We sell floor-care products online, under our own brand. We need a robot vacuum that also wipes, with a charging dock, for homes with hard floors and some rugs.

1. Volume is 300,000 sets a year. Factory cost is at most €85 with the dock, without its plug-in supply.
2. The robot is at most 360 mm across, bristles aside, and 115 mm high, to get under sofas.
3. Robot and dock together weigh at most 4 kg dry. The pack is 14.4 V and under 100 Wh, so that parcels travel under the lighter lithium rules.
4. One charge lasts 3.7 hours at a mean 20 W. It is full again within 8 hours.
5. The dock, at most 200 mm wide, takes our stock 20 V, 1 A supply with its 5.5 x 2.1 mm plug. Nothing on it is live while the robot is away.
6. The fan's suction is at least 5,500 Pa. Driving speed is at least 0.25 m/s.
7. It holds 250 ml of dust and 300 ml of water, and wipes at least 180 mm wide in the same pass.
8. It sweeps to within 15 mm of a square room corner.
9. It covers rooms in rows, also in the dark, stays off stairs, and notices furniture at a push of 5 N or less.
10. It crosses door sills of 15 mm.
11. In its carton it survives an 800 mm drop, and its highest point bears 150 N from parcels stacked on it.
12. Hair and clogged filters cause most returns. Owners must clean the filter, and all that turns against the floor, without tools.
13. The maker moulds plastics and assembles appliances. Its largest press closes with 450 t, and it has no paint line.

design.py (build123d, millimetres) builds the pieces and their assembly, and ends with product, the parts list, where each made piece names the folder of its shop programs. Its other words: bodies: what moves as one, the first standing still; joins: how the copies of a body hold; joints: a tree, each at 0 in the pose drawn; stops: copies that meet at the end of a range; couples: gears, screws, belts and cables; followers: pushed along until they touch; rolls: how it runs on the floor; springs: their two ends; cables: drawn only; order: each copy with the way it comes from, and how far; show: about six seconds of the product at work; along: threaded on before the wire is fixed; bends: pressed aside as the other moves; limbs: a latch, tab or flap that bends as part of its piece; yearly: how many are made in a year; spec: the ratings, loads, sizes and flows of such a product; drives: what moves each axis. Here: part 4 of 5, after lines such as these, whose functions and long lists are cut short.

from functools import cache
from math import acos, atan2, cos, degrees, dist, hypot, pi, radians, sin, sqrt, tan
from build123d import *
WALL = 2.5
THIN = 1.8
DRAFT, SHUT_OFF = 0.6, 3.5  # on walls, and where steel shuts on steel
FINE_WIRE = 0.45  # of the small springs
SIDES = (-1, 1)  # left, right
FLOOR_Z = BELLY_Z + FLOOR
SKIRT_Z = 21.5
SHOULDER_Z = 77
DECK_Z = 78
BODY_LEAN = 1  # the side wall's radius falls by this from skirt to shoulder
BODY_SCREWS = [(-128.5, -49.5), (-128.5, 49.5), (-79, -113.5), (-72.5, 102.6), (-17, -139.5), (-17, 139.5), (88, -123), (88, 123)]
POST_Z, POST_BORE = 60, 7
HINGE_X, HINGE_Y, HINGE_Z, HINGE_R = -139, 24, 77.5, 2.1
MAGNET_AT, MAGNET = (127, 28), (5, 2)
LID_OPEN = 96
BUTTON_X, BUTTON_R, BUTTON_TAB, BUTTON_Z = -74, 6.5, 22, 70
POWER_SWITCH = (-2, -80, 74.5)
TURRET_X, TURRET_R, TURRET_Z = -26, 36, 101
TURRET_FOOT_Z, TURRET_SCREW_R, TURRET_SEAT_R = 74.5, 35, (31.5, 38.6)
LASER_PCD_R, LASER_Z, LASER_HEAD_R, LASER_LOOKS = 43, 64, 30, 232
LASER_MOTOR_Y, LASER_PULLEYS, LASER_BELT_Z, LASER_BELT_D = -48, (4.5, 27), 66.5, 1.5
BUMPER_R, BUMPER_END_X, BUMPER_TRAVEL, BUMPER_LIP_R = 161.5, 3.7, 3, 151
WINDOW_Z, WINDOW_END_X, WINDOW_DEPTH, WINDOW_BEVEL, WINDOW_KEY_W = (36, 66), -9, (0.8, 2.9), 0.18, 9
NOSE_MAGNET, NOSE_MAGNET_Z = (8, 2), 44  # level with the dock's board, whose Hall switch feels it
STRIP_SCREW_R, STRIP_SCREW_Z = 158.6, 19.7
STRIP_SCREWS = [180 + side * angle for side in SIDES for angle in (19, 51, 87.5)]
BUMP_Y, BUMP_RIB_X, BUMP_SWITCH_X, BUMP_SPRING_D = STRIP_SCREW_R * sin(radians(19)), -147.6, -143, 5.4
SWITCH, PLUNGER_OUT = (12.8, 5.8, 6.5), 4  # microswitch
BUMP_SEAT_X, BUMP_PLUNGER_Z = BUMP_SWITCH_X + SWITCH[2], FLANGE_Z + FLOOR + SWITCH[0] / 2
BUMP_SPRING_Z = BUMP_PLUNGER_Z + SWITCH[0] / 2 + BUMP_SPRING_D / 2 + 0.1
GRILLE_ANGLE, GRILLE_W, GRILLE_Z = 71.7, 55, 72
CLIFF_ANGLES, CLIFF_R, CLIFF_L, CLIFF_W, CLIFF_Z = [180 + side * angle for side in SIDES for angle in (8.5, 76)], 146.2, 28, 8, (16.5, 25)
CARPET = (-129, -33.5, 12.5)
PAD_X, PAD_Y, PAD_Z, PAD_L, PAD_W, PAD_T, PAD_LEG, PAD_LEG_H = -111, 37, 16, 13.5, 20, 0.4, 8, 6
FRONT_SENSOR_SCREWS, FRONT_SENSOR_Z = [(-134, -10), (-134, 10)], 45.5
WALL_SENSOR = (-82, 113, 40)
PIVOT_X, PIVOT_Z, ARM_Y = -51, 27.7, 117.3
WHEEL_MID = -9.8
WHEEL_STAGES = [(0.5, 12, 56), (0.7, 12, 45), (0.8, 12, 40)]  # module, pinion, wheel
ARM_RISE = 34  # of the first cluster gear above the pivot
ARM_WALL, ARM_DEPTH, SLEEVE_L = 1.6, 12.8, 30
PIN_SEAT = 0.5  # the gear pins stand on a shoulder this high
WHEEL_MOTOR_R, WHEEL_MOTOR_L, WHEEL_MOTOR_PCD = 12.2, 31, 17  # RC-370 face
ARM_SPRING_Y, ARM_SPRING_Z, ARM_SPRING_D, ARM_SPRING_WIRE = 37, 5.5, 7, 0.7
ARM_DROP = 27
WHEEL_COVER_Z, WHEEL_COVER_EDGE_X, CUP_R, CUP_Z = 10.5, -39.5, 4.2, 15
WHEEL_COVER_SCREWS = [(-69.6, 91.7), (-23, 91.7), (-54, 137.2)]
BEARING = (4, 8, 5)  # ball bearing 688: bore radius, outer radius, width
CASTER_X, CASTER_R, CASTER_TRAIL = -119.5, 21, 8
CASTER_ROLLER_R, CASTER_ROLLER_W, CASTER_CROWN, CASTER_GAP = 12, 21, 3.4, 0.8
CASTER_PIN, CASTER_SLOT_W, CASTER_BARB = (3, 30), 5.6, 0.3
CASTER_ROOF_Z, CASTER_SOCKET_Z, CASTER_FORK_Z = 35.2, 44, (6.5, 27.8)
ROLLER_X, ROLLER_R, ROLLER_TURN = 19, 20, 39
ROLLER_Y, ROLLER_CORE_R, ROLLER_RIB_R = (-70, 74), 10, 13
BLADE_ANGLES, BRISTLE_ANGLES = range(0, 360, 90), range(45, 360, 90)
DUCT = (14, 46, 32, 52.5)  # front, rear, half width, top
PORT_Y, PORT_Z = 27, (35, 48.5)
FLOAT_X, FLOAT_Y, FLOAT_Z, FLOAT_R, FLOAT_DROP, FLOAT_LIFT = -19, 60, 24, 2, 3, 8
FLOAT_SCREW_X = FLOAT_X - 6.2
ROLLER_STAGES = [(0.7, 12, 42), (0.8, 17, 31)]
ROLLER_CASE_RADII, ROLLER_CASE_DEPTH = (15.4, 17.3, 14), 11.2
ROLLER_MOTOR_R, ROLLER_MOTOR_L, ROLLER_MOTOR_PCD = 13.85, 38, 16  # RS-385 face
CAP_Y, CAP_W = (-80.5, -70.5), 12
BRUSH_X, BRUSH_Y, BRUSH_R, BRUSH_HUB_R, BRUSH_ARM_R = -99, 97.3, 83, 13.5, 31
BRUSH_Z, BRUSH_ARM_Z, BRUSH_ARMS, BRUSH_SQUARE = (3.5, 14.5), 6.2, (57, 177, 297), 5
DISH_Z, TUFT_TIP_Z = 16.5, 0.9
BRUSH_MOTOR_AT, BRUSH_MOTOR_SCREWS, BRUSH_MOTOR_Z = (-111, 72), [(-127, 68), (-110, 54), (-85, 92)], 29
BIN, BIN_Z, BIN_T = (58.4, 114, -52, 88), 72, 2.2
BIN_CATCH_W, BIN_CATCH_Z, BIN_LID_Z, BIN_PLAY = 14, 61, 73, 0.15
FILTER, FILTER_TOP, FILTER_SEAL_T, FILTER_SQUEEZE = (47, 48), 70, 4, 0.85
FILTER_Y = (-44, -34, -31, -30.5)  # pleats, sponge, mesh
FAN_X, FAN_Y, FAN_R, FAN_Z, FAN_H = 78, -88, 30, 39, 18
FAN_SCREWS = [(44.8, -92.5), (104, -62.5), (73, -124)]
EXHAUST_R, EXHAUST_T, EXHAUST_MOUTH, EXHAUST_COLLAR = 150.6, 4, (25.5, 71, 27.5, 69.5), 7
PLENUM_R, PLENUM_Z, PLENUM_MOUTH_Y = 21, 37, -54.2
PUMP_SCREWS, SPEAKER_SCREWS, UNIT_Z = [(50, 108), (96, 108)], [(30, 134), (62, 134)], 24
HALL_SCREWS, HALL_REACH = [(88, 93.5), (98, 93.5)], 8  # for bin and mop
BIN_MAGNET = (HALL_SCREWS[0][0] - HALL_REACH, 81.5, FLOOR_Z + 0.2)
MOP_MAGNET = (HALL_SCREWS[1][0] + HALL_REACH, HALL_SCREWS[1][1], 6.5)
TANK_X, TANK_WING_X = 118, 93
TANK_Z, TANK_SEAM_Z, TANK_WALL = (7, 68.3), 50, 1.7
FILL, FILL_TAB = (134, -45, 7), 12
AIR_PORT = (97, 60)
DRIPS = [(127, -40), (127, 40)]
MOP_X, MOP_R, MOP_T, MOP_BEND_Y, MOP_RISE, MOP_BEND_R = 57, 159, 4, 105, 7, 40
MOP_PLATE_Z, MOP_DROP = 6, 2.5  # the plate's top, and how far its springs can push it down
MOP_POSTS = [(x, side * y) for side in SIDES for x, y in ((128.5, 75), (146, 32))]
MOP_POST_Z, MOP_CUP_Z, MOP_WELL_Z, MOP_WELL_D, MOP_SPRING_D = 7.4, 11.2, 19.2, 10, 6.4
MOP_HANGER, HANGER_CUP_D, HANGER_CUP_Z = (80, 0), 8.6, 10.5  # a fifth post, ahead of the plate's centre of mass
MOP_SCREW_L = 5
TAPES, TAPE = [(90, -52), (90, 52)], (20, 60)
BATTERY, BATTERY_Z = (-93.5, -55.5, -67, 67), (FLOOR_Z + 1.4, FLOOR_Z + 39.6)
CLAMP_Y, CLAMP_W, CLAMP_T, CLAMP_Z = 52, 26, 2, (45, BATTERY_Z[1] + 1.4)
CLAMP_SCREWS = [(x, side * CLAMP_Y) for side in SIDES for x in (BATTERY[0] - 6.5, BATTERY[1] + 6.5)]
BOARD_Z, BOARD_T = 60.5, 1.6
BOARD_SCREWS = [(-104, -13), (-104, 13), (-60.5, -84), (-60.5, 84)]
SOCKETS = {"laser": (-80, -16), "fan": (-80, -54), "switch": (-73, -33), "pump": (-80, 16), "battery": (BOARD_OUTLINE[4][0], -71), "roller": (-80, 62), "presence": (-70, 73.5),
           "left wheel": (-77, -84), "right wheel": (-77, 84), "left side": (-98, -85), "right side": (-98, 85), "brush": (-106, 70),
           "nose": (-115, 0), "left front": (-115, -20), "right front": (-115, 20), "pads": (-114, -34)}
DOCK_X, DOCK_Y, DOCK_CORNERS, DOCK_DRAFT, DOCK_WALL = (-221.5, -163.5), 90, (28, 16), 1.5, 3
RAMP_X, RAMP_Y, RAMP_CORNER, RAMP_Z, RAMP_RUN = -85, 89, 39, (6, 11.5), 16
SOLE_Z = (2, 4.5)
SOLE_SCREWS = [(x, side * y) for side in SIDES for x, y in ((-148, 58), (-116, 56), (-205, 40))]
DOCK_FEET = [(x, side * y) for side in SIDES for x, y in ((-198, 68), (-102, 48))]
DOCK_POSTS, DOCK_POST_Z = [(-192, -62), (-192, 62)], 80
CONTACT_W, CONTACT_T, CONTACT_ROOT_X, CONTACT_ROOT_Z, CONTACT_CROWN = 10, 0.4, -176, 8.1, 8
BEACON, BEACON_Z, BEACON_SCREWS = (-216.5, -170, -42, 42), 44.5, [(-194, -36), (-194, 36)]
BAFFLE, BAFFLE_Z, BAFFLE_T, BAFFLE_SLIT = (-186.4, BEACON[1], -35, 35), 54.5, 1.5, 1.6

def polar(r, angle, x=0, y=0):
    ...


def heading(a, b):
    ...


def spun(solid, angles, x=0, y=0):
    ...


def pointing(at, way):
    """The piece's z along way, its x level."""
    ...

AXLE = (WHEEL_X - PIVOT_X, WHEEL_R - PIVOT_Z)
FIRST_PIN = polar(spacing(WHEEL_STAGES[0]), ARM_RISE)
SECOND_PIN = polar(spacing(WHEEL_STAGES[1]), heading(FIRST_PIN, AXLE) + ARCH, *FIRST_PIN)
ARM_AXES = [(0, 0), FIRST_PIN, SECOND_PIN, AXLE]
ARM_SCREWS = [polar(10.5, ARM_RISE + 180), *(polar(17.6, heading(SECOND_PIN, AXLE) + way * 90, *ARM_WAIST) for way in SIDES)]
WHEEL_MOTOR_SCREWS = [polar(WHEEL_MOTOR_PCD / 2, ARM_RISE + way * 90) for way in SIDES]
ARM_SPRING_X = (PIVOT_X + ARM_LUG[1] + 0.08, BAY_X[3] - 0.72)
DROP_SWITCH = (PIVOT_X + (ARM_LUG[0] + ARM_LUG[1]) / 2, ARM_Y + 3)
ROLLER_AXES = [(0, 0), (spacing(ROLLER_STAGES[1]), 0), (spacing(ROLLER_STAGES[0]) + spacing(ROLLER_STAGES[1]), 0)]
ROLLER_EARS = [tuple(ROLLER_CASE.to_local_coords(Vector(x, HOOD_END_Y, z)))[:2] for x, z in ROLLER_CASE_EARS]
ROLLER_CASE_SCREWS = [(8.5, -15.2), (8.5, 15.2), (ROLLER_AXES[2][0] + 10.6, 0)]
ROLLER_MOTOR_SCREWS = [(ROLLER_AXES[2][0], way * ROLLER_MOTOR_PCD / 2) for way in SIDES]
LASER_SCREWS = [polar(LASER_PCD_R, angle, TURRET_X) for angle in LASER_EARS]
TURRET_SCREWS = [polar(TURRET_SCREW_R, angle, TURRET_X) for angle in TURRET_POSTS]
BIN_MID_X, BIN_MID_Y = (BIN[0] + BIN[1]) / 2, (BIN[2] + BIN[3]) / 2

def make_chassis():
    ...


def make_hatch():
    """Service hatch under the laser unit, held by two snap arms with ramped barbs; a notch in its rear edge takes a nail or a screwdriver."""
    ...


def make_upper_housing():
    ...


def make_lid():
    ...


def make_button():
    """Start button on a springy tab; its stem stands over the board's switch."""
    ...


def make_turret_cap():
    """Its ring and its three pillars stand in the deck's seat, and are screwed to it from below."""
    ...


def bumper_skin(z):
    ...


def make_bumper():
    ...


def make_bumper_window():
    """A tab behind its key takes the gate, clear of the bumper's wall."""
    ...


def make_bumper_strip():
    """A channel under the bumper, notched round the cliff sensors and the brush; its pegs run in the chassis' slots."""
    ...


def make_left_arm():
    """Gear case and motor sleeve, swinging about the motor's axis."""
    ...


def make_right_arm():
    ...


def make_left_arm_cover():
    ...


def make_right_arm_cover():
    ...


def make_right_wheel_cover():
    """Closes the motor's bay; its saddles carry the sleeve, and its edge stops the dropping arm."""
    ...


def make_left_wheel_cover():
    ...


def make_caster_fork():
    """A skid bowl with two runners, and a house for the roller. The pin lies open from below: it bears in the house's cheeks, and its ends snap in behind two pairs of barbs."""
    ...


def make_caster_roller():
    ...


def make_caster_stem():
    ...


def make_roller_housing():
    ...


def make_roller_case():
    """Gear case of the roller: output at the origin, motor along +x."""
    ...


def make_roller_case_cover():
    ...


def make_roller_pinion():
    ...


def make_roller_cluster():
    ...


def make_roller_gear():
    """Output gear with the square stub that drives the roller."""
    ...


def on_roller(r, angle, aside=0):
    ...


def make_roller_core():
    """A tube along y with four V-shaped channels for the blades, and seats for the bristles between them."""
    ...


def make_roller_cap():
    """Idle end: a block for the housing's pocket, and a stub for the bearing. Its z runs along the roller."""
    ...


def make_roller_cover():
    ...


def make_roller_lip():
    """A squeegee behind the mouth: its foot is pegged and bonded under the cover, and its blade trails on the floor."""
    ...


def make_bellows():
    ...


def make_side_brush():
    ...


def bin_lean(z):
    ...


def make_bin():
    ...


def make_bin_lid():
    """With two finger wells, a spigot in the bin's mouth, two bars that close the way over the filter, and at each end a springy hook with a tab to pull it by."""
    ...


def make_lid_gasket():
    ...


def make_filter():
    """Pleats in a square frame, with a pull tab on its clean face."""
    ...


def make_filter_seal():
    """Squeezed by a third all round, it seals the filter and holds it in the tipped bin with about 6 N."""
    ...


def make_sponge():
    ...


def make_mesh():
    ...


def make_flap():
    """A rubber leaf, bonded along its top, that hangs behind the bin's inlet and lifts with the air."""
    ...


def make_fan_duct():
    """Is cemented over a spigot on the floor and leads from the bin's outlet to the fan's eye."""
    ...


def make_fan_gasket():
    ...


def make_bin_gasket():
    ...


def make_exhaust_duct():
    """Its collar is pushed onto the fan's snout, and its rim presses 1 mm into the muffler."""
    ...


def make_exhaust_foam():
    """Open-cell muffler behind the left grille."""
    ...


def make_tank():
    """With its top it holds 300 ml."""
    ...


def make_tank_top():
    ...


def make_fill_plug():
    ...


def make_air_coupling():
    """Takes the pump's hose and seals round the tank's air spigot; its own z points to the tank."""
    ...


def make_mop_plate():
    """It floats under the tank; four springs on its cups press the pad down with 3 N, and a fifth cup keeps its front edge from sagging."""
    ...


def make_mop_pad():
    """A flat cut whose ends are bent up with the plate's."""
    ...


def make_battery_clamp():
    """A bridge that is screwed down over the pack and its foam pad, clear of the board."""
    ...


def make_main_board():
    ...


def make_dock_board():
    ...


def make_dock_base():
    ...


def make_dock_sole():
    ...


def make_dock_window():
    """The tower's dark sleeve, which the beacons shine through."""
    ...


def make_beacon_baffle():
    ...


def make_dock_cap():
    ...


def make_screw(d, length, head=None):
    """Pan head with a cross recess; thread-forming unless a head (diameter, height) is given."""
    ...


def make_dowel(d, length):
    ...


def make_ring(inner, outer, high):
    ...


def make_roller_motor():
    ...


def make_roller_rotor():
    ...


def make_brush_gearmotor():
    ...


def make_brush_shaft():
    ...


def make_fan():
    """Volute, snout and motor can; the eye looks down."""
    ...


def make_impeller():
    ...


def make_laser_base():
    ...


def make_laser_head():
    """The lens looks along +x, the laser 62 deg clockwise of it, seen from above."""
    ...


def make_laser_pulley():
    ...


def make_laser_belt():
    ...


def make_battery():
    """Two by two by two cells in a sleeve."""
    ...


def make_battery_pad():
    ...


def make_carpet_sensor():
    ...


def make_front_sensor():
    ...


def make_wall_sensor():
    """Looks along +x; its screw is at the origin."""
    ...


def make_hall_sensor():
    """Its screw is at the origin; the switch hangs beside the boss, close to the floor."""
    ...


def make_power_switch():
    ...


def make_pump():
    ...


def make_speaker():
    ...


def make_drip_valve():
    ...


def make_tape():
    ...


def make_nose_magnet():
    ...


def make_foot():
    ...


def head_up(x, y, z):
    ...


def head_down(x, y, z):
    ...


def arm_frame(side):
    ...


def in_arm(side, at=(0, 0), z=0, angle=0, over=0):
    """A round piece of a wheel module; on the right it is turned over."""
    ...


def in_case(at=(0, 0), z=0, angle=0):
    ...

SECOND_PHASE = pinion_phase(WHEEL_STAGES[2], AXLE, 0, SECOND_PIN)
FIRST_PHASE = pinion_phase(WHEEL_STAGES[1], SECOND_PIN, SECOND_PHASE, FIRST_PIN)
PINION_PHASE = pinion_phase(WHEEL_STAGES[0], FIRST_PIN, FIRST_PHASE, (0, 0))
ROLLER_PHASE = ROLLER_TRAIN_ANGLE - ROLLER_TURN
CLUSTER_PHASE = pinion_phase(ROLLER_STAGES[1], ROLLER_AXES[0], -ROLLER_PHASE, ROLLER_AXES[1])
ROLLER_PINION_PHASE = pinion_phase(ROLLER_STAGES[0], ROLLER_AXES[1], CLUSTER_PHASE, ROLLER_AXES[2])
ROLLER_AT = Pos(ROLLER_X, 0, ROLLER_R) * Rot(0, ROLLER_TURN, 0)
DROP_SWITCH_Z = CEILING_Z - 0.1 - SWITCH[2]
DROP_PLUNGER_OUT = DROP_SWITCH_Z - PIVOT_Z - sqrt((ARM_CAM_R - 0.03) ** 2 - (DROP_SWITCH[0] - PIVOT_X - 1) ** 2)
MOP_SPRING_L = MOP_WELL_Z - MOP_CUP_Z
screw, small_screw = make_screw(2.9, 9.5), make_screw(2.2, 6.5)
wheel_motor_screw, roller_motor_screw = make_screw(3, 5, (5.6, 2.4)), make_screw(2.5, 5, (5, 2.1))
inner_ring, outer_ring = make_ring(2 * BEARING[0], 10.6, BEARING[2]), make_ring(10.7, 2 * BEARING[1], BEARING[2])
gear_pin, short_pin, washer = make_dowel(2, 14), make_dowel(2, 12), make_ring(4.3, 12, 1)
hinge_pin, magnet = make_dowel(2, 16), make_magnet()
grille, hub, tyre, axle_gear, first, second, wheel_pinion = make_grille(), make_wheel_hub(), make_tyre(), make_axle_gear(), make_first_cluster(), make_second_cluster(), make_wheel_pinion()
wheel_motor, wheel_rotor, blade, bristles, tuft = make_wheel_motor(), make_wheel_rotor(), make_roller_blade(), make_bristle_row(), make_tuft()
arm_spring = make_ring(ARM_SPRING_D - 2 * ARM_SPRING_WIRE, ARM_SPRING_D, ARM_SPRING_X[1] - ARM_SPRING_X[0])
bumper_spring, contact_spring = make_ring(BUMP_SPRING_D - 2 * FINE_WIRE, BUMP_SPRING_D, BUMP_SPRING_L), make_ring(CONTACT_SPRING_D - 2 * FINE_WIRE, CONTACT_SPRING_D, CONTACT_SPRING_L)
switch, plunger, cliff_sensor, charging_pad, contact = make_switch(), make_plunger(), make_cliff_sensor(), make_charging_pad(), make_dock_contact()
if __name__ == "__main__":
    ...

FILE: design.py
    clamp, hall_sensor, mop_spring = make_battery_clamp(), make_hall_sensor(), make_ring(MOP_SPRING_D - 2 * FINE_WIRE, MOP_SPRING_D, MOP_SPRING_L)
    mop_screw, contact_screw = make_screw(2.2, MOP_SCREW_L, (6, 1.8)), make_screw(2.2, 4.5)
    battery_pad, valve, tape, foot = make_battery_pad(), make_drip_valve(), make_tape(), make_foot()
    bump_switches = [pointing((BUMP_SWITCH_X, side * BUMP_Y, BUMP_PLUNGER_Z), (-1, 0, 0)) for side in SIDES]
    drop_switches = [head_down(DROP_SWITCH[0], side * DROP_SWITCH[1], DROP_SWITCH_Z) * Rot(0, 0, 90) for side in SIDES]
    bearings = [*(in_arm(side, AXLE, 1 - BEARING[2]) for side in SIDES), in_case(z=-2.4), pointing((ROLLER_X, ROLLER_Y[0], ROLLER_R), (0, 1, 0))]
    across_bin = lambda y: pointing((0, y, 0), (0, -1, 0))
    assembly = Compound(children=[
        make_chassis(),  # Chassis-1
        make_hatch(),  # Hatch-1
        make_upper_housing(),  # Upper housing-1
        make_lid(),  # Lid-1
        *[pointing((HINGE_X, side * (HINGE_Y - 8), HINGE_Z), (0, side, 0)) * hinge_pin for side in SIDES],  # Hinge pin
        *[Pos(*at) * magnet for at in ((*MAGNET_AT, DECK_Z - MAGNET[1]), (*MAGNET_AT, DECK_Z + 0.2), BIN_MAGNET, MOP_MAGNET)],  # Magnet
        Pos(BUTTON_X, 0) * make_button(),  # Button-1
        Pos(TURRET_X, 0) * make_turret_cap(),  # Turret cap-1
        *[Rot(0, 0, side * GRILLE_ANGLE) * grille for side in SIDES],  # Grille
        make_bumper(),  # Bumper-1
        make_bumper_window(),  # Bumper window-1
        pointing((WINDOW_DEPTH[1] - 0.1 - bumper_skin(NOSE_MAGNET_Z), 0, NOSE_MAGNET_Z), (1, 0, -BODY_LEAN / (SHOULDER_Z - SKIRT_Z))) * make_nose_magnet(),  # Nose magnet-1
        make_bumper_strip(),  # Bumper strip-1
        *[pointing((BUMP_RIB_X, side * BUMP_Y, BUMP_SPRING_Z), (1, 0, 0)) * bumper_spring for side in SIDES],  # Bumper spring
        *[place * switch for place in bump_switches + drop_switches],  # Microswitch
        *[place * plunger for place in bump_switches + [place * Pos(0, 0, DROP_PLUNGER_OUT - PLUNGER_OUT) for place in drop_switches]],  # Switch plunger
        arm_frame(-1) * make_left_arm(),  # Left arm-1
        arm_frame(1) * make_right_arm(),  # Right arm-1
        arm_frame(-1) * make_left_arm_cover(),  # Left arm cover-1
        arm_frame(1) * make_right_arm_cover(),  # Right arm cover-1
        *[in_arm(side, angle=ARM_RISE) * wheel_motor for side in SIDES],  # Wheel motor
        *[in_arm(side, angle=PINION_PHASE) * wheel_rotor for side in SIDES],  # Wheel rotor
        *[in_arm(side, angle=PINION_PHASE) * wheel_pinion for side in SIDES],  # Wheel pinion
        *[in_arm(side, FIRST_PIN, angle=FIRST_PHASE) * first for side in SIDES],  # First cluster gear
        *[in_arm(side, SECOND_PIN, angle=SECOND_PHASE) * second for side in SIDES],  # Second cluster gear
        *[in_arm(side, AXLE) * axle_gear for side in SIDES],  # Axle gear
        *[in_arm(side, AXLE) * hub for side in SIDES],  # Wheel hub
        *[in_arm(side, AXLE) * tyre for side in SIDES],  # Tyre
        *[in_arm(side, at, PIN_SEAT) * gear_pin for side in SIDES for at in ARM_AXES[1:3]],  # Gear pin
        in_case(ROLLER_AXES[1], PIN_SEAT) * short_pin,  # Roller gear pin-1
        *[place * inner_ring for place in bearings],  # Bearing inner ring
        *[place * outer_ring for place in bearings],  # Bearing outer ring
        *[pointing((ARM_SPRING_X[0], side * (ARM_Y + ARM_SPRING_Z), PIVOT_Z + ARM_SPRING_Y), (1, 0, 0)) * arm_spring for side in SIDES],  # Arm spring
        make_left_wheel_cover(),  # Left wheel cover-1
        make_right_wheel_cover(),  # Right wheel cover-1
        Pos(CASTER_X, 0) * make_caster_fork(),  # Caster fork-1
        pointing((CASTER_X + CASTER_TRAIL, 0, CASTER_ROLLER_R), (0, 1, 0)) * make_caster_roller(),  # Caster roller-1
        pointing((CASTER_X + CASTER_TRAIL, -CASTER_PIN[1] / 2, CASTER_ROLLER_R), (0, 1, 0)) * make_dowel(*CASTER_PIN),  # Caster pin-1
        Pos(CASTER_X, 0, CASTER_SOCKET_Z + 0.2) * make_caster_stem(),  # Caster stem-1
        make_roller_housing(),  # Roller housing-1
        in_case() * make_roller_case(),  # Roller gear case-1
        in_case() * make_roller_case_cover(),  # Roller gear cover-1
        in_case(ROLLER_AXES[2]) * make_roller_motor(),  # Roller motor-1
        in_case(ROLLER_AXES[2], angle=ROLLER_PINION_PHASE) * make_roller_rotor(),  # Roller rotor-1
        in_case(ROLLER_AXES[2], angle=ROLLER_PINION_PHASE) * make_roller_pinion(),  # Roller pinion-1
        in_case(ROLLER_AXES[1], angle=CLUSTER_PHASE) * make_roller_cluster(),  # Roller cluster gear-1
        in_case(angle=-ROLLER_PHASE) * make_roller_gear(),  # Roller gear-1
        ROLLER_AT * make_roller_core(),  # Roller core-1
        *[ROLLER_AT * Rot(0, angle, 0) * blade for angle in BLADE_ANGLES],  # Roller blade
        *[ROLLER_AT * Rot(0, angle, 0) * bristles for angle in BRISTLE_ANGLES],  # Bristle row
        pointing((ROLLER_X, CAP_Y[1], ROLLER_R), (0, 1, 0)) * make_roller_cap(),  # Roller cap-1
        make_roller_cover(),  # Roller cover-1
        make_roller_lip(),  # Roller lip-1
        pointing((DUCT[1], 0, sum(PORT_Z) / 2), (1, 0, 0)) * make_bellows(),  # Bellows-1
        *[Pos(FLOAT_SCREW_X, side * FLOAT_Y, FLOAT_Z + FLOAT_R + 0.1) * washer for side in SIDES],  # Pivot washer
        make_brush_gearmotor(),  # Brush gearmotor-1
        Pos(BRUSH_X, BRUSH_Y) * make_brush_shaft(),  # Brush shaft-1
        Pos(BRUSH_X, BRUSH_Y) * make_side_brush(),  # Side brush-1
        *spun(tuft, BRUSH_ARMS, BRUSH_X, BRUSH_Y),  # Tuft
        make_bin(),  # Bin-1
        make_bin_lid(),  # Bin lid-1
        Pos(0, 0, BIN_LID_Z - 1.5) * make_lid_gasket(),  # Bin lid gasket-1
        across_bin(FILTER_Y[1]) * make_filter(),  # Filter-1
        across_bin((FILTER_Y[0] + FILTER_Y[1] + FILTER_SEAL_T) / 2) * make_filter_seal(),  # Filter seal-1
        across_bin(FILTER_Y[2]) * make_sponge(),  # Filter sponge-1
        across_bin(FILTER_Y[3]) * make_mesh(),  # Filter mesh-1

        Pos(BIN[0] + BIN_T + bin_lean(0), 0) * Rot(0, -DRAFT, 0) * pointing((0, 0, 0), (1, 0, 0)) * make_flap(),  # Inlet flap-1
        make_fan_duct(),  # Fan duct-1
        Pos(FAN_X, FAN_Y, PLENUM_Z) * make_fan_gasket(),  # Fan gasket-1
        across_bin(PLENUM_MOUTH_Y + 3.8) * make_bin_gasket(),  # Bin gasket-1
        Rot(0, 0, -GRILLE_ANGLE) * pointing((EXHAUST_R, 0, 0), (1, 0, 0)) * make_exhaust_foam(),  # Exhaust foam-1
        make_exhaust_duct(),  # Exhaust duct-1
        make_fan(),  # Fan-1
        Pos(FAN_X, FAN_Y) * make_impeller(),  # Impeller-1
        make_tank(),  # Tank-1
        make_tank_top(),  # Tank top-1
        Pos(*FILL[:2], TANK_Z[1]) * make_fill_plug(),  # Fill plug-1
        *[Pos(x, y) * valve for x, y in DRIPS],  # Drip valve
        pointing((TANK_X, *AIR_PORT), (1, 0, 0)) * make_air_coupling(),  # Air coupling-1
        make_pump(),  # Pump-1
        make_mop_plate(),  # Mop plate-1
        *[Pos(x, y, MOP_CUP_Z) * mop_spring for x, y in MOP_POSTS],  # Mop spring
        *[Pos(x, y, MOP_T) * tape for x, y in TAPES],  # Hook and loop tape
        make_mop_pad(),  # Mop pad-1
        Pos(TURRET_X, 0) * make_laser_base(),  # Laser base-1
        Pos(TURRET_X, 0) * Rot(0, 0, LASER_LOOKS) * make_laser_head(),  # Laser head-1
        Pos(TURRET_X, LASER_MOTOR_Y) * make_laser_pulley(),  # Laser pulley-1
        Pos(TURRET_X, 0) * make_laser_belt(),  # Laser belt-1
        make_battery(),  # Battery-1
        *[Pos(sum(BATTERY[:2]) / 2, side * (BATTERY[3] - 21), z) * battery_pad for z in (FLOOR_Z, BATTERY_Z[1]) for side in SIDES],  # Battery pad
        *[Pos(0, side * CLAMP_Y) * clamp for side in SIDES],  # Battery clamp
        Pos(0, 0, BOARD_Z) * make_main_board(),  # Main board-1
        Pos(*POWER_SWITCH) * make_power_switch(),  # Power switch-1
        make_speaker(),  # Speaker-1
        *spun(Pos(CLIFF_R, 0) * cliff_sensor, CLIFF_ANGLES),  # Cliff sensor
        Pos(*CARPET[:2]) * make_carpet_sensor(),  # Carpet sensor-1
        make_front_sensor(),  # Front sensor-1
        Pos(*WALL_SENSOR) * Rot(0, 0, heading((0, 0), WALL_SENSOR)) * make_wall_sensor(),  # Wall sensor-1
        *[Pos(x, y, UNIT_Z) * Rot(0, 0, angle) * hall_sensor for (x, y), angle in zip(HALL_SCREWS, (180, 0))],  # Hall sensor
        *[Pos(PAD_X, side * PAD_Y, PAD_Z - PAD_T) * charging_pad for side in SIDES],  # Charging pad
        make_dock_base(),  # Dock base-1
        make_dock_sole(),  # Dock sole-1
        make_dock_window(),  # Dock window-1
        make_dock_cap(),  # Dock cap-1
        Pos(0, 0, BEACON_Z) * make_dock_board(),  # Dock board-1
        make_beacon_baffle(),  # Beacon baffle-1
        *[Pos(0, side * PAD_Y) * contact for side in SIDES],  # Dock contact
        *[Pos(PAD_X, side * PAD_Y, SOLE_Z[1]) * contact_spring for side in SIDES],  # Contact spring
        *[Pos(x, y, SOLE_Z[0]) * foot for x, y in DOCK_FEET],  # Foot
        *[head_down(x, y, POST_Z - WALL) * screw for x, y in BODY_SCREWS],  # Body screw
        *[head_down(x, y, LASER_Z - 2) * screw for x, y in LASER_SCREWS],  # Laser screw
        *[head_down(x, side * y, CUP_Z - 1.4) * screw for side in SIDES for x, y in WHEEL_COVER_SCREWS],  # Cover screw
        *[in_arm(side, AXLE, WHEEL_MID - 3.2, over=180) * screw for side in SIDES],  # Wheel screw
        *[head_up(FLOAT_SCREW_X, side * FLOAT_Y, FLOAT_Z + FLOAT_R + 1.1) * screw for side in SIDES],  # Pivot screw
        *[head_up(x, y, FAN_Z + 2) * screw for x, y in FAN_SCREWS],  # Fan screw
        *[head_up(x, y, z + 2) * screw for places, z in ((BRUSH_MOTOR_SCREWS, BRUSH_MOTOR_Z), (PUMP_SCREWS + SPEAKER_SCREWS + HALL_SCREWS, UNIT_Z), (FRONT_SENSOR_SCREWS, FRONT_SENSOR_Z), ([WALL_SENSOR[:2]], WALL_SENSOR[2])) for x, y in places],  # Unit screw
        *[head_up(x, y, CLAMP_Z[0] + CLAMP_T) * screw for x, y in CLAMP_SCREWS],  # Clamp screw
        *[head_up(x, y, BOARD_Z + BOARD_T) * screw for x, y in BOARD_SCREWS],  # Board screw
        *[head_down(x, y, DOCK_POST_Z - DOCK_WALL) * screw for x, y in DOCK_POSTS],  # Tower screw
        *[head_up(x, y, BEACON_Z + BOARD_T + BAFFLE_T) * screw for x, y in BEACON_SCREWS],  # Beacon screw
        *[in_arm(side, at, ARM_DEPTH + 1.1) * small_screw for side in SIDES for at in ARM_SCREWS],  # Arm screw
        *[in_case(at, z) * small_screw for places, z in ((ROLLER_CASE_SCREWS, ROLLER_CASE_DEPTH + THIN), (ROLLER_EARS, THIN)) for at in places],  # Gear case screw
        *[head_down(*polar(STRIP_SCREW_R, angle), STRIP_SCREW_Z) * small_screw for angle in STRIP_SCREWS],  # Strip screw
        *[head_down(x, y, z) * small_screw for places, z in ((TURRET_SCREWS, TURRET_FOOT_Z - WALL), ([(BUTTON_X - BUTTON_TAB, 0)], BUTTON_Z)) for x, y in places],  # Deck screw
        *[head_down(x, y, z) * mop_screw for places, z in ((MOP_POSTS, MOP_POST_Z), ([MOP_HANGER], TANK_Z[0])) for x, y in places],  # Mop screw
        *[head_down(x, y, SOLE_Z[0] + 0.8) * small_screw for x, y in SOLE_SCREWS],  # Sole screw
        *[head_up(CONTACT_ROOT_X, side * PAD_Y, CONTACT_ROOT_Z + CONTACT_T) * contact_screw for side in SIDES],  # Contact screw
        *[in_arm(side, at, ARM_WALL) * wheel_motor_screw for side in SIDES for at in WHEEL_MOTOR_SCREWS],  # Wheel motor screw
        *[in_case(at, ARM_WALL) * roller_motor_screw for at in ROLLER_MOTOR_SCREWS],  # Roller motor screw
    ])


# The product

def made(material, finish, **more):
    return {"material": material, "finish": finish, **more}


def bought(name, finish, material, grams, **more):
    return {"bought": name, "finish": finish, "material": material, "grams": grams, **more}


def copies(name, *numbers):
    """Copies first to last, or the one copy given."""
    return [f"{name}-{k}" for k in range(numbers[0], numbers[-1] + 1)]


def put(names, way, travel, **more):
    return {"put": [names] if isinstance(names, str) else names, "from": list(way), "travel": travel, **more}


def hinge(name, on, at, axis, **more):
    return {"name": name, "type": "hinge", "on": on, "moves": name, "at": list(at), "axis": list(axis), **more}


def slide(name, at, axis, travel, **more):
    return {"name": name, "type": "slide", "on": "frame", "moves": name, "at": list(at), "axis": list(axis), "range": travel, **more}


def tapped(pcd, d, pitch):
    return [{"male": False, "d": d, "pitch": pitch, "from": [0, way * pcd / 2, 0], "to": [0, way * pcd / 2, -4]} for way in SIDES]


def cable(d, finishes, start, way_out, between, end, way_in, body="frame", across=(0, 1, 0)):
    """Cores side by side, one of each finish, from start through the points between to end, which lies on body."""
    points = [Vector(p) for p in (start, *between, end)]
    ways = [Vector(way).normalized() for way in (way_out, *((b - p).normalized() + (p - a).normalized() for a, p, b in zip(points, points[1:], points[2:])), way_in)]
    owners, rows, row = [body if body == "dock" else "frame"] * (len(points) - 1) + [body], [], Vector(across)
    for way in ways:
        row = (row - way * row.dot(way)).normalized()
        rows.append(row)
    tidy = lambda vector: [round(v, 2) for v in vector]
    through = lambda shift: [[owner, tidy(p + row * shift), tidy(way)] for owner, p, way, row in zip(owners, points, ways, rows)]
    return [{"d": d, "finish": finish, "through": through((k - (len(finishes) - 1) / 2) * d)} for k, finish in enumerate(finishes)]


def lead(socket, shift, d, colours, between, end, way_in, body="frame"):
    """A cable that rises from one of the main board's sockets, shifted along the socket's row of pins."""
    row = Vector(AFT if abs(SOCKETS[socket][1]) > BOARD_SCREWS[-1][1] - 1 else RIGHT)
    start = Vector(*SOCKETS[socket], BOARD_Z + BOARD_T) + row * shift
    return cable(d, [f"{colour} plastic" for colour in colours.split()], start, UP, between, end, way_in, body, row)


def off_roller(angle):
    x, z = on_roller(1, ROLLER_TURN + angle)
    return x, 0, z


def flipped(points, side):
    return [(x, side * y, z) for x, y, z in points]


UP, DOWN, FORE, AFT, LEFT, RIGHT = (0, 0, 1), (0, 0, -1), (-1, 0, 0), (1, 0, 0), (0, -1, 0), (0, 1, 0)
HANDS = list(zip((1, 2), SIDES, ("left", "right")))
WHITE, BLACK, SMOKED, GEAR = "#e9eaee plastic", "#1d1e20 plastic", "#3a393e plastic", "#f2efe4 plastic"

MADE = {
    "Chassis": made("ABS", BLACK), "Hatch": made("ABS", BLACK), "Upper housing": made("PC-ABS", WHITE), "Lid": made("ABS", WHITE),
    "Button": made("ABS", WHITE), "Turret cap": made("PC-ABS", WHITE), "Grille": made("ABS", WHITE),
    "Bumper": made("ABS", WHITE), "Bumper window": made("PC", "#08090a plastic"), "Bumper strip": made("ABS", BLACK),
    "Bumper spring": made("stainless steel 304", "stainless steel"), "Arm spring": made("spring steel", "zinc steel"), "Contact spring": made("stainless steel 304", "stainless steel"),
    "Mop spring": made("stainless steel 304", "stainless steel"), "Battery clamp": made("PC-ABS V0", BLACK), "Beacon baffle": made("ABS", BLACK), "Exhaust duct": made("ABS", BLACK), "Filter seal": made("foam", "black foam"),
    "Left arm": made("PA6-GF30", BLACK), "Right arm": made("PA6-GF30", BLACK), "Left arm cover": made("PA6-GF30", BLACK), "Right arm cover": made("PA6-GF30", BLACK),
    "Wheel pinion": made("PA6", GEAR), "First cluster gear": made("acetal (POM)", GEAR), "Second cluster gear": made("PA6", GEAR), "Axle gear": made("acetal (POM)", GEAR),
    "Wheel hub": made("ABS", BLACK), "Tyre": made("rubber NR", "black rubber"), "Left wheel cover": made("ABS", BLACK), "Right wheel cover": made("ABS", BLACK),
    "Caster fork": made("acetal (POM)", BLACK), "Caster roller": made("PA6", BLACK), "Caster stem": made("cold-heading steel C10C", "zinc steel"),
    "Roller housing": made("ABS", BLACK), "Roller gear case": made("PA6-GF30", BLACK), "Roller gear cover": made("PA6-GF30", BLACK),
    "Roller pinion": made("acetal (POM)", GEAR), "Roller cluster gear": made("PA6", GEAR), "Roller gear": made("acetal (POM)", GEAR),
    "Roller core": made("ABS", "#2c2d30 plastic"), "Roller blade": made("rubber NR", "dark grey rubber"), "Roller cap": made("acetal (POM)", BLACK),
    "Roller cover": made("ABS", "#2c2d30 plastic"), "Roller lip": made("TPE", "black rubber"), "Bellows": made("silicone", "grey rubber"),
    "Side brush": made("TPU", BLACK), "Bin": made("ABS", "clear"), "Bin lid": made("ABS", "clear"),
    "Filter sponge": made("foam", "black foam"), "Filter mesh": made("fabric", "white fabric"), "Inlet flap": made("rubber EPDM", "black rubber"), "Bin lid gasket": made("foam", "black foam"),
    "Fan duct": made("ABS", BLACK), "Fan gasket": made("foam", "black foam"), "Bin gasket": made("foam", "black foam"), "Exhaust foam": made("foam", "grey foam"),
    "Tank": made("ABS", SMOKED), "Tank top": made("ABS", SMOKED), "Fill plug": made("silicone", "blue rubber"), "Air coupling": made("silicone", "grey rubber"),
    "Mop plate": made("ABS", BLACK), "Mop pad": made("fabric", "#86aed0 fabric"), "Battery pad": made("foam", "black foam"),
    "Main board": made("FR4", "green"), "Dock board": made("FR4", "green"),
    "Charging pad": made("brass C260", "nickel"), "Dock contact": made("phosphor bronze", "nickel", flexible=True),
    "Dock base": made("ABS", "#2a2a2d plastic"), "Dock sole": made("ABS", BLACK), "Dock window": made("PC", "#08090a plastic"), "Dock cap": made("ABS", "#2a2a2d plastic"),
}
WHEEL_MOTOR = "brushed DC motor RC-370 12 V 4600 rpm 4 mNm, 0.3 A, stall 1.2 A, with Hall encoder and D-cut shaft"
ROLLER_MOTOR = "brushed DC motor RS-385 14.4 V 8400 rpm 9 mNm, 0.8 A, stall 3 A, with PTC protector and D-cut shaft"
BRUSH_MOTOR = "brushed DC motor 12 V with 50:1 gearing, 180 rpm, 0.15 A, with PTC protector"
FAN = "brushless fan motor 14.4 V 45 W 20000 rpm 6500 Pa, with volute and driver"
LASER = "laser distance scanner 5 V 1.5 W with belt motor, class 1"
MICROSWITCH = "microswitch 30 V 0.1 A with long plunger"
BOUGHT = {
    "Wheel motor": bought(WHEEL_MOTOR, "zinc steel", "steel", 38, threads=tapped(WHEEL_MOTOR_PCD, 3, 0.5)), "Wheel rotor": bought(WHEEL_MOTOR, "steel", "steel", 19),
    "Roller motor": bought(ROLLER_MOTOR, "zinc steel", "steel", 54, threads=tapped(ROLLER_MOTOR_PCD, 2.5, 0.45)), "Roller rotor": bought(ROLLER_MOTOR, "steel", "steel", 28),
    "Brush gearmotor": bought(BRUSH_MOTOR, BLACK, "ABS", 58), "Brush shaft": bought(BRUSH_MOTOR, GEAR, "acetal (POM)", 3),
    "Fan": bought(FAN, BLACK, "PBT-GF30", 135), "Impeller": bought(FAN, GEAR, "PBT-GF30", 30),
    "Laser base": bought(LASER, BLACK, "PC", 105), "Laser head": bought(LASER, "#151617 plastic", "PC", 60), "Laser pulley": bought(LASER, "orange plastic", "acetal (POM)", 6),
    "Laser belt": bought("round rubber belt 1.5 x 190", "orange rubber", "rubber", 0.5),  # drawn on its 206 mm path, where it is stretched by 8%
    "Battery": bought("lithium-ion pack 4S2P 18650 14.4 V 5200 mAh with protection board and thermistor", "blue plastic", "PVC", 400),
    "Pump": bought("diaphragm air pump 5 V 0.6 W with check valve", GEAR, "ABS", 32), "Speaker": bought("speaker 8 ohm 1 W in its box", BLACK, "ABS", 14),
    "Microswitch": bought(MICROSWITCH, BLACK, "PBT-GF30", 1), "Switch plunger": bought(MICROSWITCH, "red plastic", "acetal (POM)", 0.1),
    "Power switch": bought("SWITCH rocker", "red plastic", "PA6", 5),
    "Cliff sensor": bought("infrared cliff sensor 3.3 V", "#303134 plastic", "PC", 4), "Carpet sensor": bought("ultrasonic carpet sensor 3.3 V 300 kHz", BLACK, "ABS", 4),
    "Front sensor": bought("infrared obstacle sensor and dock receivers 3.3 V", BLACK, "PC", 9), "Wall sensor": bought("infrared wall sensor 3.3 V", BLACK, "PC", 3),
    "Hall sensor": bought("omnipolar Hall switch sensor 3.3 V 2 mT on its carrier", BLACK, "PC", 1),
    "Filter": bought("pleated high-efficiency filter 47 x 48 x 10", "white paper", "card", 8), "Drip valve": bought("silicone duckbill valve for a 5 mm hole, opens at 1.5 kPa", "grey rubber", "silicone", 0.2),
    "Tuft": bought("nylon bristle tuft 62 mm", "black plastic", "PA6", 0.5), "Bristle row": bought("nylon strip brush 145 x 10.5", "black plastic", "PA6", 2.5),
    "Hook and loop tape": bought("hook and loop tape 20 x 60, both halves", "white fabric", "fabric", 0.6),
    "Bearing inner ring": {"bought": "BEARING 688"}, "Bearing outer ring": {"bought": "BEARING 688"},
    "Gear pin": {"bought": "ISO2338 2x14"}, "Roller gear pin": {"bought": "ISO2338 2x12"}, "Magnet": {"bought": "MAGNET 5x2"},
    "Nose magnet": bought("neodymium disc magnet 8 x 2", "nickel", "steel", 0.8),
    # The hinge pin's middle third bites into the lid's lever; its ridges are left off
    "Hinge pin": bought("grooved pin ISO 8742 2 x 16", "zinc steel", "steel", 0.4), "Caster pin": {"bought": "ISO2338 3x30"},
    "Pivot washer": bought("washer ISO 7093 4.3 x 12 x 1", "zinc steel", "steel", 0.8), "Foot": {"bought": "FOOT 8x2"},
    "Wheel motor screw": {"bought": "ISO7045 M3x5"}, "Roller motor screw": {"bought": "ISO7045 M2.5x5"},  # both with a locking patch
    "Mop screw": bought(f"thread-forming screw 2.2 x {MOP_SCREW_L} with a 6 mm washer head", "stainless steel", "stainless steel 304", 0.4, threads=[{"male": True, "d": 2.2, "pitch": -0.8, "from": [0, 0, 0], "to": [0, 0, -MOP_SCREW_L]}]),
    "Contact screw": {"bought": "TAPPING 2.2x4.5", "finish": "stainless steel"},
    **{f"{name} screw": {"bought": "TAPPING 2.9x9.5", "finish": "blackened steel"} for name in ("Body", "Laser", "Cover", "Wheel", "Pivot", "Fan", "Unit", "Clamp", "Board", "Tower", "Beacon")},
    **{f"{name} screw": {"bought": "TAPPING 2.2x6.5", "finish": "blackened steel"} for name in ("Arm", "Gear case", "Strip", "Deck", "Sole")},
}

BODIES = {
    "frame": ["Chassis-1"], "lid": ["Lid-1", "Magnet-2", *copies("Hinge pin", 1, 2)], "bumper": ["Bumper-1", "Bumper window-1", "Nose magnet-1", "Bumper strip-1", *copies("Strip screw", 1, 6)],
    "caster": ["Caster fork-1", "Caster pin-1", "Caster stem-1"], "caster roller": ["Caster roller-1"],
    "roller float": ["Roller housing-1", "Roller gear case-1", "Roller gear cover-1", "Roller motor-1", "Roller gear pin-1", "Bearing outer ring-3", "Bearing inner ring-4", "Roller cap-1", "Roller cover-1", "Roller lip-1", *copies("Gear case screw", 1, 5), *copies("Roller motor screw", 1, 2)],
    "roller": ["Roller gear-1", "Roller core-1", "Bearing inner ring-3", "Bearing outer ring-4", *copies("Roller blade", 1, 4), *copies("Bristle row", 1, 4)],
    "roller cluster": ["Roller cluster gear-1"], "roller rotor": ["Roller rotor-1", "Roller pinion-1"],
    "side brush": ["Brush shaft-1", "Side brush-1", *copies("Tuft", 1, 3)], "fan": ["Impeller-1"], "laser": ["Laser head-1"], "laser motor": ["Laser pulley-1"],
    "bin": ["Bin-1", "Bin lid-1", "Filter-1", "Filter seal-1", "Filter sponge-1", "Filter mesh-1", "Inlet flap-1", "Bin lid gasket-1", "Magnet-3"],
    "mop": ["Mop plate-1", "Mop pad-1", *copies("Hook and loop tape", 1, 2), "Magnet-4"],
    "dock": ["Dock base-1", "Dock sole-1", "Dock window-1", "Dock cap-1", "Dock board-1", "Beacon baffle-1", *copies("Dock contact", 1, 2), *copies("Contact spring", 1, 2), *copies("Foot", 1, 4), *copies("Tower screw", 1, 2), *copies("Beacon screw", 1, 2), *copies("Sole screw", 1, 6), *copies("Contact screw", 1, 2)],
}
JOINS = [
    ["Hatch-1", "Chassis-1", "snap"], ["Bumper window-1", "Bumper-1", "glue"], ["Nose magnet-1", "Bumper window-1", "glue"], ["Carpet sensor-1", "Chassis-1", "press"], ["Magnet-1", "Upper housing-1", "glue"], ["Magnet-2", "Lid-1", "glue"],
    ["Power switch-1", "Upper housing-1", "press"],  # it clips in with spring wings of its own
    ["Caster pin-1", "Caster fork-1", "snap"], ["Caster stem-1", "Caster fork-1", "press"], ["Side brush-1", "Brush shaft-1", "snap"],
    ["Roller gear pin-1", "Roller gear case-1", "press"], ["Bearing outer ring-3", "Roller gear case-1", "press"], ["Bearing inner ring-3", "Roller gear-1", "press"], ["Roller pinion-1", "Roller rotor-1", "press"],
    ["Bearing outer ring-4", "Roller core-1", "press"], ["Bearing inner ring-4", "Roller cap-1", "press"], ["Roller cover-1", "Roller housing-1", "snap"], ["Roller lip-1", "Roller cover-1", "glue"],
    ["Bin lid-1", "Bin-1", "snap"], ["Inlet flap-1", "Bin-1", "glue"], ["Bin gasket-1", "Fan duct-1", "glue"], ["Fan gasket-1", "Fan duct-1", "glue"], ["Exhaust foam-1", "Grille-1", "glue"],
    ["Bin lid gasket-1", "Bin lid-1", "glue"], ["Fan duct-1", "Chassis-1", "glue"], ["Exhaust duct-1", "Fan-1", "press"], ["Magnet-3", "Bin-1", "glue"], ["Magnet-4", "Mop plate-1", "glue"],
    ["Filter seal-1", "Filter-1", "glue"], ["Filter mesh-1", "Filter sponge-1", "glue"],
    ["Tank top-1", "Tank-1", "weld"],  # ultrasonic; drawn with its energy director melted down
    ["Tank top-1", "Upper housing-1", "snap"],  # the tank pulls off rearward past this catch and has no joint of its own
    ["Fill plug-1", "Tank top-1", "press"], *([name, "Roller core-1", "press"] for name in copies("Roller blade", 1, 4)),
    *([name, "Chassis-1", "press"] for name in copies("Cliff sensor", 1, 4) + copies("Microswitch", 1, 4) + copies("Charging pad", 1, 2)),
    *([name, "Roller core-1", "glue"] for name in copies("Bristle row", 1, 4)),
    *([name, "Side brush-1", "overmould"] for name in copies("Tuft", 1, 3)), *([name, "Dock sole-1", "glue"] for name in copies("Foot", 1, 4)),
]
JOINTS = [
    slide("dock", (RAMP_X, 0, 0), FORE, [0, 400], loose=True),
    hinge("lid", "frame", (HINGE_X, 0, HINGE_Z), LEFT, range=[0, LID_OPEN]),  # two magnets keep it shut; open, it leans past its balance
    slide("bin", (BIN_MID_X, 0, BIN_Z), UP, [0, 80], comes_out=True, holds_by="hand", after={"lid": LID_OPEN}),  # lifted out by hand; it rests on the chassis' floor
    slide("bumper", (-BUMPER_R, 0, BUMP_SPRING_Z), AFT, [0, BUMPER_TRAVEL - 0.02]),  # a hit from the side moves it aside and, by the pegs' vees, back; only the way back is a joint
    slide("mop", (*MOP_POSTS[0], MOP_CUP_Z), UP, [-MOP_DROP, TANK_Z[0] - MOP_PLATE_Z], lifted=True, holds_by="load"),  # its springs press it onto the floor
    hinge("caster", "frame", (CASTER_X, 0, CASTER_ROOF_Z), UP), hinge("caster roller", "caster", (CASTER_X + CASTER_TRAIL, 0, CASTER_ROLLER_R), RIGHT),
    hinge("roller float", "frame", (FLOAT_X, 0, FLOAT_Z), LEFT, range=[-FLOAT_DROP, FLOAT_LIFT], lifted=True, holds_by="load"),  # its weight rests on the floor
    *(hinge(name, "roller float", in_case(at).position, RIGHT) for name, at in zip(("roller", "roller cluster", "roller rotor"), ROLLER_AXES)),
    hinge("side brush", "frame", (BRUSH_X, BRUSH_Y, DISH_Z), UP, after={"dock": 150}),
    hinge("fan", "frame", (FAN_X, FAN_Y, FAN_Z + 20), UP),
    hinge("laser", "frame", (TURRET_X, 0, LASER_BELT_Z), UP), hinge("laser motor", "frame", (TURRET_X, LASER_MOTOR_Y, LASER_BELT_Z), UP),
]
STOPS = [
    {"joint": "bin", "at": 0, "between": ["Bin-1", "Chassis-1"]},
    {"joint": "lid", "at": 0, "between": ["Lid-1", "Upper housing-1"]}, {"joint": "lid", "at": LID_OPEN, "between": ["Lid-1", "Upper housing-1"]},
    *({"joint": "bumper", "at": at, "between": ["Bumper strip-1", "Chassis-1"]} for at in (0, BUMPER_TRAVEL - 0.02)),
    {"joint": "mop", "at": -MOP_DROP, "between": ["Mop plate-1", "Mop screw-1"]}, {"joint": "mop", "at": TANK_Z[0] - MOP_PLATE_Z, "between": ["Mop plate-1", "Tank-1"]},
    {"joint": "roller float", "at": -FLOAT_DROP, "between": ["Roller housing-1", "Chassis-1"]}, {"joint": "roller float", "at": FLOAT_LIFT, "between": ["Roller housing-1", "Upper housing-1"]},
]
COUPLES = [
    {"follows": "roller cluster", "drive": "roller", "ratio": -ROLLER_STAGES[1][2] / ROLLER_STAGES[1][1], "between": ["Roller cluster gear-1", "Roller gear-1"]},
    {"follows": "roller rotor", "drive": "roller cluster", "ratio": -ROLLER_STAGES[0][2] / ROLLER_STAGES[0][1], "between": ["Roller pinion-1", "Roller cluster gear-1"]},
    {"follows": "laser motor", "drive": "laser", "between": ["Laser pulley-1", "Laser head-1"], "belt": "Laser belt-1"},
]
DRIVES = [
    {"joint": "roller", "by": ["Roller motor-1", "Roller rotor-1"], "rated": 0.048, "peak": 0.21, "speed": 7900},
    {"joint": "side brush", "by": ["Brush gearmotor-1", "Brush shaft-1"], "rated": 0.03, "peak": 0.15, "speed": 1080},
    {"joint": "fan", "by": ["Fan-1", "Impeller-1"], "rated": 0.016, "peak": 0.03, "speed": 120000},
    {"joint": "laser", "by": ["Laser base-1", "Laser pulley-1"], "rated": 0.005, "peak": 0.015, "speed": 1980},
]
SPRINGS = [{"copy": f"Mop spring-{k}", "from": ["mop", [x, y, MOP_CUP_Z]], "to": ["frame", [x, y, MOP_WELL_Z]]} for k, (x, y) in enumerate(MOP_POSTS, 1)]
FOLLOWERS, WHEEL_STEPS = [], []
for k, side, hand in HANDS:
    arm, cover, out, back = f"{hand.title()} arm-1", f"{hand.title()} arm cover-1", (0, side, 0), (0, -side, 0)
    pins, arm_screws, motor_screws = copies("Gear pin", 2 * k - 1, 2 * k), copies("Arm screw", 3 * k - 2, 3 * k), copies("Wheel motor screw", 2 * k - 1, 2 * k)
    train = [(f"{hand} rotor", f"Wheel pinion-{k}"), (f"{hand} first gear", f"First cluster gear-{k}"), (f"{hand} second gear", f"Second cluster gear-{k}"), (f"{hand} wheel", f"Axle gear-{k}")]
    BODIES |= {name: [gear] for name, gear in train} | {f"{hand} bump switch": [f"Switch plunger-{k}"], f"{hand} drop switch": [f"Switch plunger-{k + 2}"]}
    BODIES[f"{hand} arm"] = [arm, cover, f"Wheel motor-{k}", f"Bearing outer ring-{k}", *pins, *arm_screws, *motor_screws]
    BODIES[f"{hand} rotor"] += [f"Wheel rotor-{k}"]
    BODIES[f"{hand} wheel"] += [f"Wheel hub-{k}", f"Tyre-{k}", f"Bearing inner ring-{k}", f"Wheel screw-{k}"]
    JOINS += [[a, b, "press"] for a, b in ((pins[0], arm), (pins[1], arm), (f"Bearing outer ring-{k}", arm), (f"Bearing inner ring-{k}", f"Axle gear-{k}"), (f"Wheel pinion-{k}", f"Wheel rotor-{k}"), (f"Tyre-{k}", f"Wheel hub-{k}"), (f"Hinge pin-{k}", "Lid-1"), (f"Drip valve-{k}", "Tank-1"))]
    JOINS += [[f"Battery pad-{k}", "Chassis-1", "glue"], [f"Battery pad-{k + 2}", "Battery-1", "glue"], [f"Hook and loop tape-{k}", "Mop plate-1", "glue"], [f"Hook and loop tape-{k}", "Mop pad-1", "sew"]]
    JOINTS += [hinge(f"{hand} arm", "frame", in_arm(side, z=-14).position, RIGHT, range=[0, ARM_DROP], lifted=True), *(hinge(name, f"{hand} arm", in_arm(side, at).position, RIGHT) for (name, _), at in zip(train, ARM_AXES))]
    JOINTS += [slide(f"{hand} bump switch", (BUMP_SWITCH_X, side * BUMP_Y, BUMP_PLUNGER_Z), AFT, [0, 2.5]), slide(f"{hand} drop switch", (DROP_SWITCH[0], side * DROP_SWITCH[1], DROP_SWITCH_Z), DOWN, [0, 2.5])]
    FOLLOWERS += [{"joint": f"{hand} bump switch", "between": [f"Switch plunger-{k}", "Bumper-1"], "toward": -1}, {"joint": f"{hand} drop switch", "between": [f"Switch plunger-{k + 2}", arm], "toward": 1}]
    STOPS += [{"joint": f"{hand} arm", "at": 0, "between": [arm, "Chassis-1"]}, {"joint": f"{hand} arm", "at": ARM_DROP, "between": [arm, f"{hand.title()} wheel cover-1"]}]
    COUPLES += [{"follows": train[n][0], "drive": train[n + 1][0], "ratio": -WHEEL_STAGES[n][2] / WHEEL_STAGES[n][1], "between": [train[n][1], train[n + 1][1]]} for n in (2, 1, 0)]
    DRIVES += [{"joint": f"{hand} wheel", "by": [f"Wheel motor-{k}", f"Wheel rotor-{k}"], "rated": 0.18, "peak": 0.85, "speed": 470}]
    spring_at = [side * (ARM_Y + ARM_SPRING_Z), PIVOT_Z + ARM_SPRING_Y]
    SPRINGS += [{"copy": f"Arm spring-{k}", "from": [f"{hand} arm", [ARM_SPRING_X[0], *spring_at]], "to": ["frame", [ARM_SPRING_X[1], *spring_at]]},
                {"copy": f"Bumper spring-{k}", "from": ["bumper", [BUMP_RIB_X, side * BUMP_Y, BUMP_SPRING_Z]], "to": ["frame", [BUMP_SEAT_X, side * BUMP_Y, BUMP_SPRING_Z]]}]
    WHEEL_STEPS += [
        {"group": f"{hand} motor", "steps": [{"put": [f"Wheel motor-{k}", f"Wheel rotor-{k}"]}]},
        {"group": f"{hand} tyre", "steps": [{"put": [f"Wheel hub-{k}"]}, put(f"Tyre-{k}", out, 25)]},
        {"group": f"{hand} module", "steps": [
            {"put": [arm]}, put(f"@{hand} motor", back, 45), put(motor_screws, out, 20), put(f"Wheel pinion-{k}", out, 20), put(pins, out, 20), put([f"Bearing outer ring-{k}", f"Bearing inner ring-{k}"], out, 25),
            put(f"First cluster gear-{k}", out, 20), put(f"Second cluster gear-{k}", out, 20), put(f"Axle gear-{k}", out, 30), put(cover, out, 10), put(arm_screws, out, 12), put(f"@{hand} tyre", back, 45), put(f"Wheel screw-{k}", back, 20)]},
        put(f"@{hand} module", DOWN, 75), put(f"{hand.title()} wheel cover-1", DOWN, 30), put(copies("Cover screw", 3 * k - 2, 3 * k), DOWN, 20), put(f"Arm spring-{k}", UP, 20), put([f"Microswitch-{k + 2}", f"Switch plunger-{k + 2}"], UP, 15),
    ]

ORDER = [
    {"put": ["Chassis-1"]}, put(copies("Charging pad", 1, 2), DOWN, 15), put(copies("Cliff sensor", 1, 4), DOWN, 20), put("Carpet sensor-1", UP, 65), put("Hatch-1", DOWN, 15),
    {"group": "caster roller", "steps": [{"put": ["Caster roller-1"]}, put("Caster pin-1", LEFT, 30)]},

    {"group": "caster", "steps": [{"put": ["Caster fork-1"]}, put("@caster roller", DOWN, 30)]}, put("@caster", DOWN, 40), put("Caster stem-1", UP, 50),
    *WHEEL_STEPS,
    {"group": "roller drive", "steps": [
        {"put": ["Roller gear case-1"]}, put(["Roller motor-1", "Roller rotor-1"], LEFT, 20), put(copies("Roller motor screw", 1, 2), RIGHT, 20), put("Roller pinion-1", RIGHT, 15), put("Roller gear pin-1", RIGHT, 20),
        put(["Bearing outer ring-3", "Bearing inner ring-3"], RIGHT, 20), put("Roller gear-1", RIGHT, 25), put("Roller cluster gear-1", RIGHT, 20), put("Roller gear cover-1", RIGHT, 10), put(copies("Gear case screw", 1, 3), RIGHT, 12)]},
    {"group": "roller module", "steps": [{"put": ["Roller housing-1"]}, put("@roller drive", RIGHT, 50), put(copies("Gear case screw", 4, 5), RIGHT, 25), put("Bellows-1", AFT, 15)]},
    put("@roller module", UP, 80), {"put": copies("Pivot washer", 1, 2), "path": [[-4, 0, 0], [0, 0, 60]]}, put(copies("Pivot screw", 1, 2), UP, 60),
    put(["Brush gearmotor-1", "Brush shaft-1"], UP, 70), put(["Pump-1", "Speaker-1", "Front sensor-1", "Wall sensor-1", *copies("Hall sensor", 1, 2)], UP, 60), put(copies("Unit screw", 1, 12), UP, 60), put("Air coupling-1", UP, 25),
    {"group": "duct", "steps": [{"put": ["Fan duct-1"]}, put("Bin gasket-1", RIGHT, 10), put("Fan gasket-1", UP, 10)]}, put("@duct", UP, 70),
    {"group": "fan", "steps": [{"put": ["Fan-1", "Impeller-1"]}, put("Exhaust duct-1", LEFT, 12)]}, put("@fan", UP, 55), put(copies("Fan screw", 1, 3), UP, 50),
    put(copies("Battery pad", 1, 2), UP, 70), put("Battery-1", UP, 70), put(copies("Battery pad", 3, 4), UP, 30), put(copies("Battery clamp", 1, 2), UP, 35), put(copies("Clamp screw", 1, 4), UP, 40),
    put("Main board-1", UP, 30), put(copies("Board screw", 1, 4), UP, 30),
    put(["Microswitch-1", "Switch plunger-1"], UP, 55), put(["Microswitch-2", "Switch plunger-2"], UP, 55), put(copies("Bumper spring", 1, 2), UP, 45), put("Grille-2", UP, 60),
    {"group": "exhaust", "steps": [{"put": ["Grille-1"]}, put("Exhaust foam-1", RIGHT, 10)]}, put("@exhaust", UP, 60),
    {"group": "bin lid", "steps": [{"put": ["Bin lid-1"]}, put("Bin lid gasket-1", DOWN, 20)]},
    {"group": "filter", "steps": [{"put": ["Filter-1"]}, put("Filter seal-1", RIGHT, 12)]}, {"group": "prefilter", "steps": [{"put": ["Filter sponge-1"]}, put("Filter mesh-1", RIGHT, 10)]},
    {"group": "bin", "steps": [
        {"put": ["Bin-1"]}, put("Magnet-3", DOWN, 10), {"put": ["Inlet flap-1"], "path": [[5, 0, 0], [0, 0, 45]]}, put("@filter", UP, 60), put("@prefilter", UP, 60), put("@bin lid", UP, 20)]},
    put("@bin", UP, 70),
    {"group": "laser", "steps": [{"put": ["Laser base-1", "Laser head-1", "Laser pulley-1"]}, {"put": ["Laser belt-1"], "in_place": "wound"}]},
    {"group": "top", "steps": [
        {"put": ["Upper housing-1"]}, put("Turret cap-1", UP, 15), put("Button-1", DOWN, 85), put(copies("Deck screw", 1, 4), DOWN, 60), put("@laser", DOWN, 85), put(copies("Laser screw", 1, 4), DOWN, 55), put("Power switch-1", UP, 30),
        put("Magnet-1", UP, 10), {"group": "lid", "steps": [{"put": ["Lid-1"]}, put("Magnet-2", DOWN, 10)]}, put("@lid", UP, 35), put("Hinge pin-1", LEFT, 45), put("Hinge pin-2", RIGHT, 45)]},
    put("@top", UP, 70), put(copies("Body screw", 1, 8), DOWN, 65),
    {"group": "bumper", "steps": [{"put": ["Bumper-1"]}, put("Bumper window-1", FORE, 170), put("Nose magnet-1", AFT, 20)]}, put("@bumper", FORE, 170), put("Bumper strip-1", DOWN, 25), put(copies("Strip screw", 1, 6), DOWN, 20),
    {"group": "roller", "steps": [
        {"put": ["Roller core-1"]}, *(put(f"{name}-{k}", off_roller(angle), 15) for name, angles in (("Roller blade", BLADE_ANGLES), ("Bristle row", BRISTLE_ANGLES)) for k, angle in enumerate(angles, 1)),
        put(["Bearing outer ring-4", "Bearing inner ring-4"], LEFT, 10), put("Roller cap-1", LEFT, 10)]},
    {"put": ["@roller"], "path": [[0, -4.5, 0], [0, 0, -50]]},
    {"group": "roller cover", "steps": [{"put": ["Roller cover-1"]}, put("Roller lip-1", DOWN, 8)]}, put("@roller cover", DOWN, 35),
    {"group": "side brush", "steps": [{"put": ["Side brush-1"]}, *(put(name, (*polar(1, angle), 0), 15) for name, angle in zip(copies("Tuft", 1, 3), BRUSH_ARMS))]}, put("@side brush", DOWN, 20),
    {"group": "tank", "steps": [
        {"put": ["Tank-1"]}, put(copies("Drip valve", 1, 2), UP, 50), put("Tank top-1", UP, 10), put("Fill plug-1", UP, 12), put(copies("Mop spring", 1, 4), DOWN, 20),
        {"group": "mop plate", "steps": [{"put": ["Mop plate-1"]}, put("Magnet-4", UP, 10)]}, put("@mop plate", DOWN, 15), put(copies("Mop screw", 1, 5), DOWN, 15), put(copies("Hook and loop tape", 1, 2), DOWN, 10), put("Mop pad-1", DOWN, 15)]},
    put("@tank", AFT, 110),
    {"group": "dock sole", "steps": [{"put": ["Dock sole-1"]}, put(copies("Contact spring", 1, 2), UP, 10), put(copies("Dock contact", 1, 2), UP, 12), put(copies("Contact screw", 1, 2), UP, 12), put(copies("Foot", 1, 4), DOWN, 5)]},
    {"group": "dock", "steps": [
        {"put": ["Dock base-1"]}, put("Dock board-1", UP, 45), put("Beacon baffle-1", UP, 40), put(copies("Beacon screw", 1, 2), UP, 45), put("Dock window-1", UP, 50), put("Dock cap-1", UP, 20), put(copies("Tower screw", 1, 2), DOWN, 90), put("@dock sole", DOWN, 20), put(copies("Sole screw", 1, 6), DOWN, 12)]},
    put("@dock", FORE, 100),
]

# Rails: pack 14.4 V, 5 A with every drive at its rating and 9 A at most, on a 10 A plug, through a 6.3 A fuse and the main MOSFET; the rocker works its gate and so cuts every drive.
# 5 V 2 A from a step-down converter, which pack or dock feeds and which shuts off under 11.8 V; 3.3 V 0.6 A from a regulator.
# 20 V 1 A from the dock's contacts through a diode to the BQ24650 charger: 16.8 V 0.85 A into the pack, with the rocker on or off (pad leads, on one three-pole plug).
# Wheel motors, 1.2 A at stall: a DRV8871 bridge each; their Hall encoders are on 3.3 V (wheel leads).
# Roller motor, 3 A at stall: a low-side MOSFET with a shunt that finds a jam, and two 2 A contacts a pole (roller lead).
# Brush motor, 0.6 A at stall and cut off by its PTC, and pump, 0.12 A on 5 V: a low-side MOSFET each. Speaker, 1 W: a class-D bridge of four MOSFETs on 5 V (brush and pump leads).
# Fan, 3.1 A on two contacts a pole: its own driver, with speed command and tacho (fan lead). Laser: switched 5 V, data and a MOSFET for its belt motor (laser lead).
# Cliff, wall, carpet, front, bin and mop sensors, bump and drop switches: 3.3 V and one input each (side, front, nose and presence leads).
# The laser's and the rocker's leads hang in loops, so that they are plugged with the upper housing held 120 mm above the chassis.
# Grey leads are sheathed, with three or four cores. Leads are drawn from the board's face, without their plugs
# The dock's plug-in 20 V supply goes into the socket at its back and is left out
# A 2 mT Hall switch, upright under the front edge of the dock's board and facing the robot, lets the 0.5 mA probe onto the contacts only while it feels the nose magnet
ROLLER_TAGS = [tuple(in_case((ROLLER_AXES[2][0], way * 9.25), -ROLLER_MOTOR_L - 4).position) for way in SIDES]
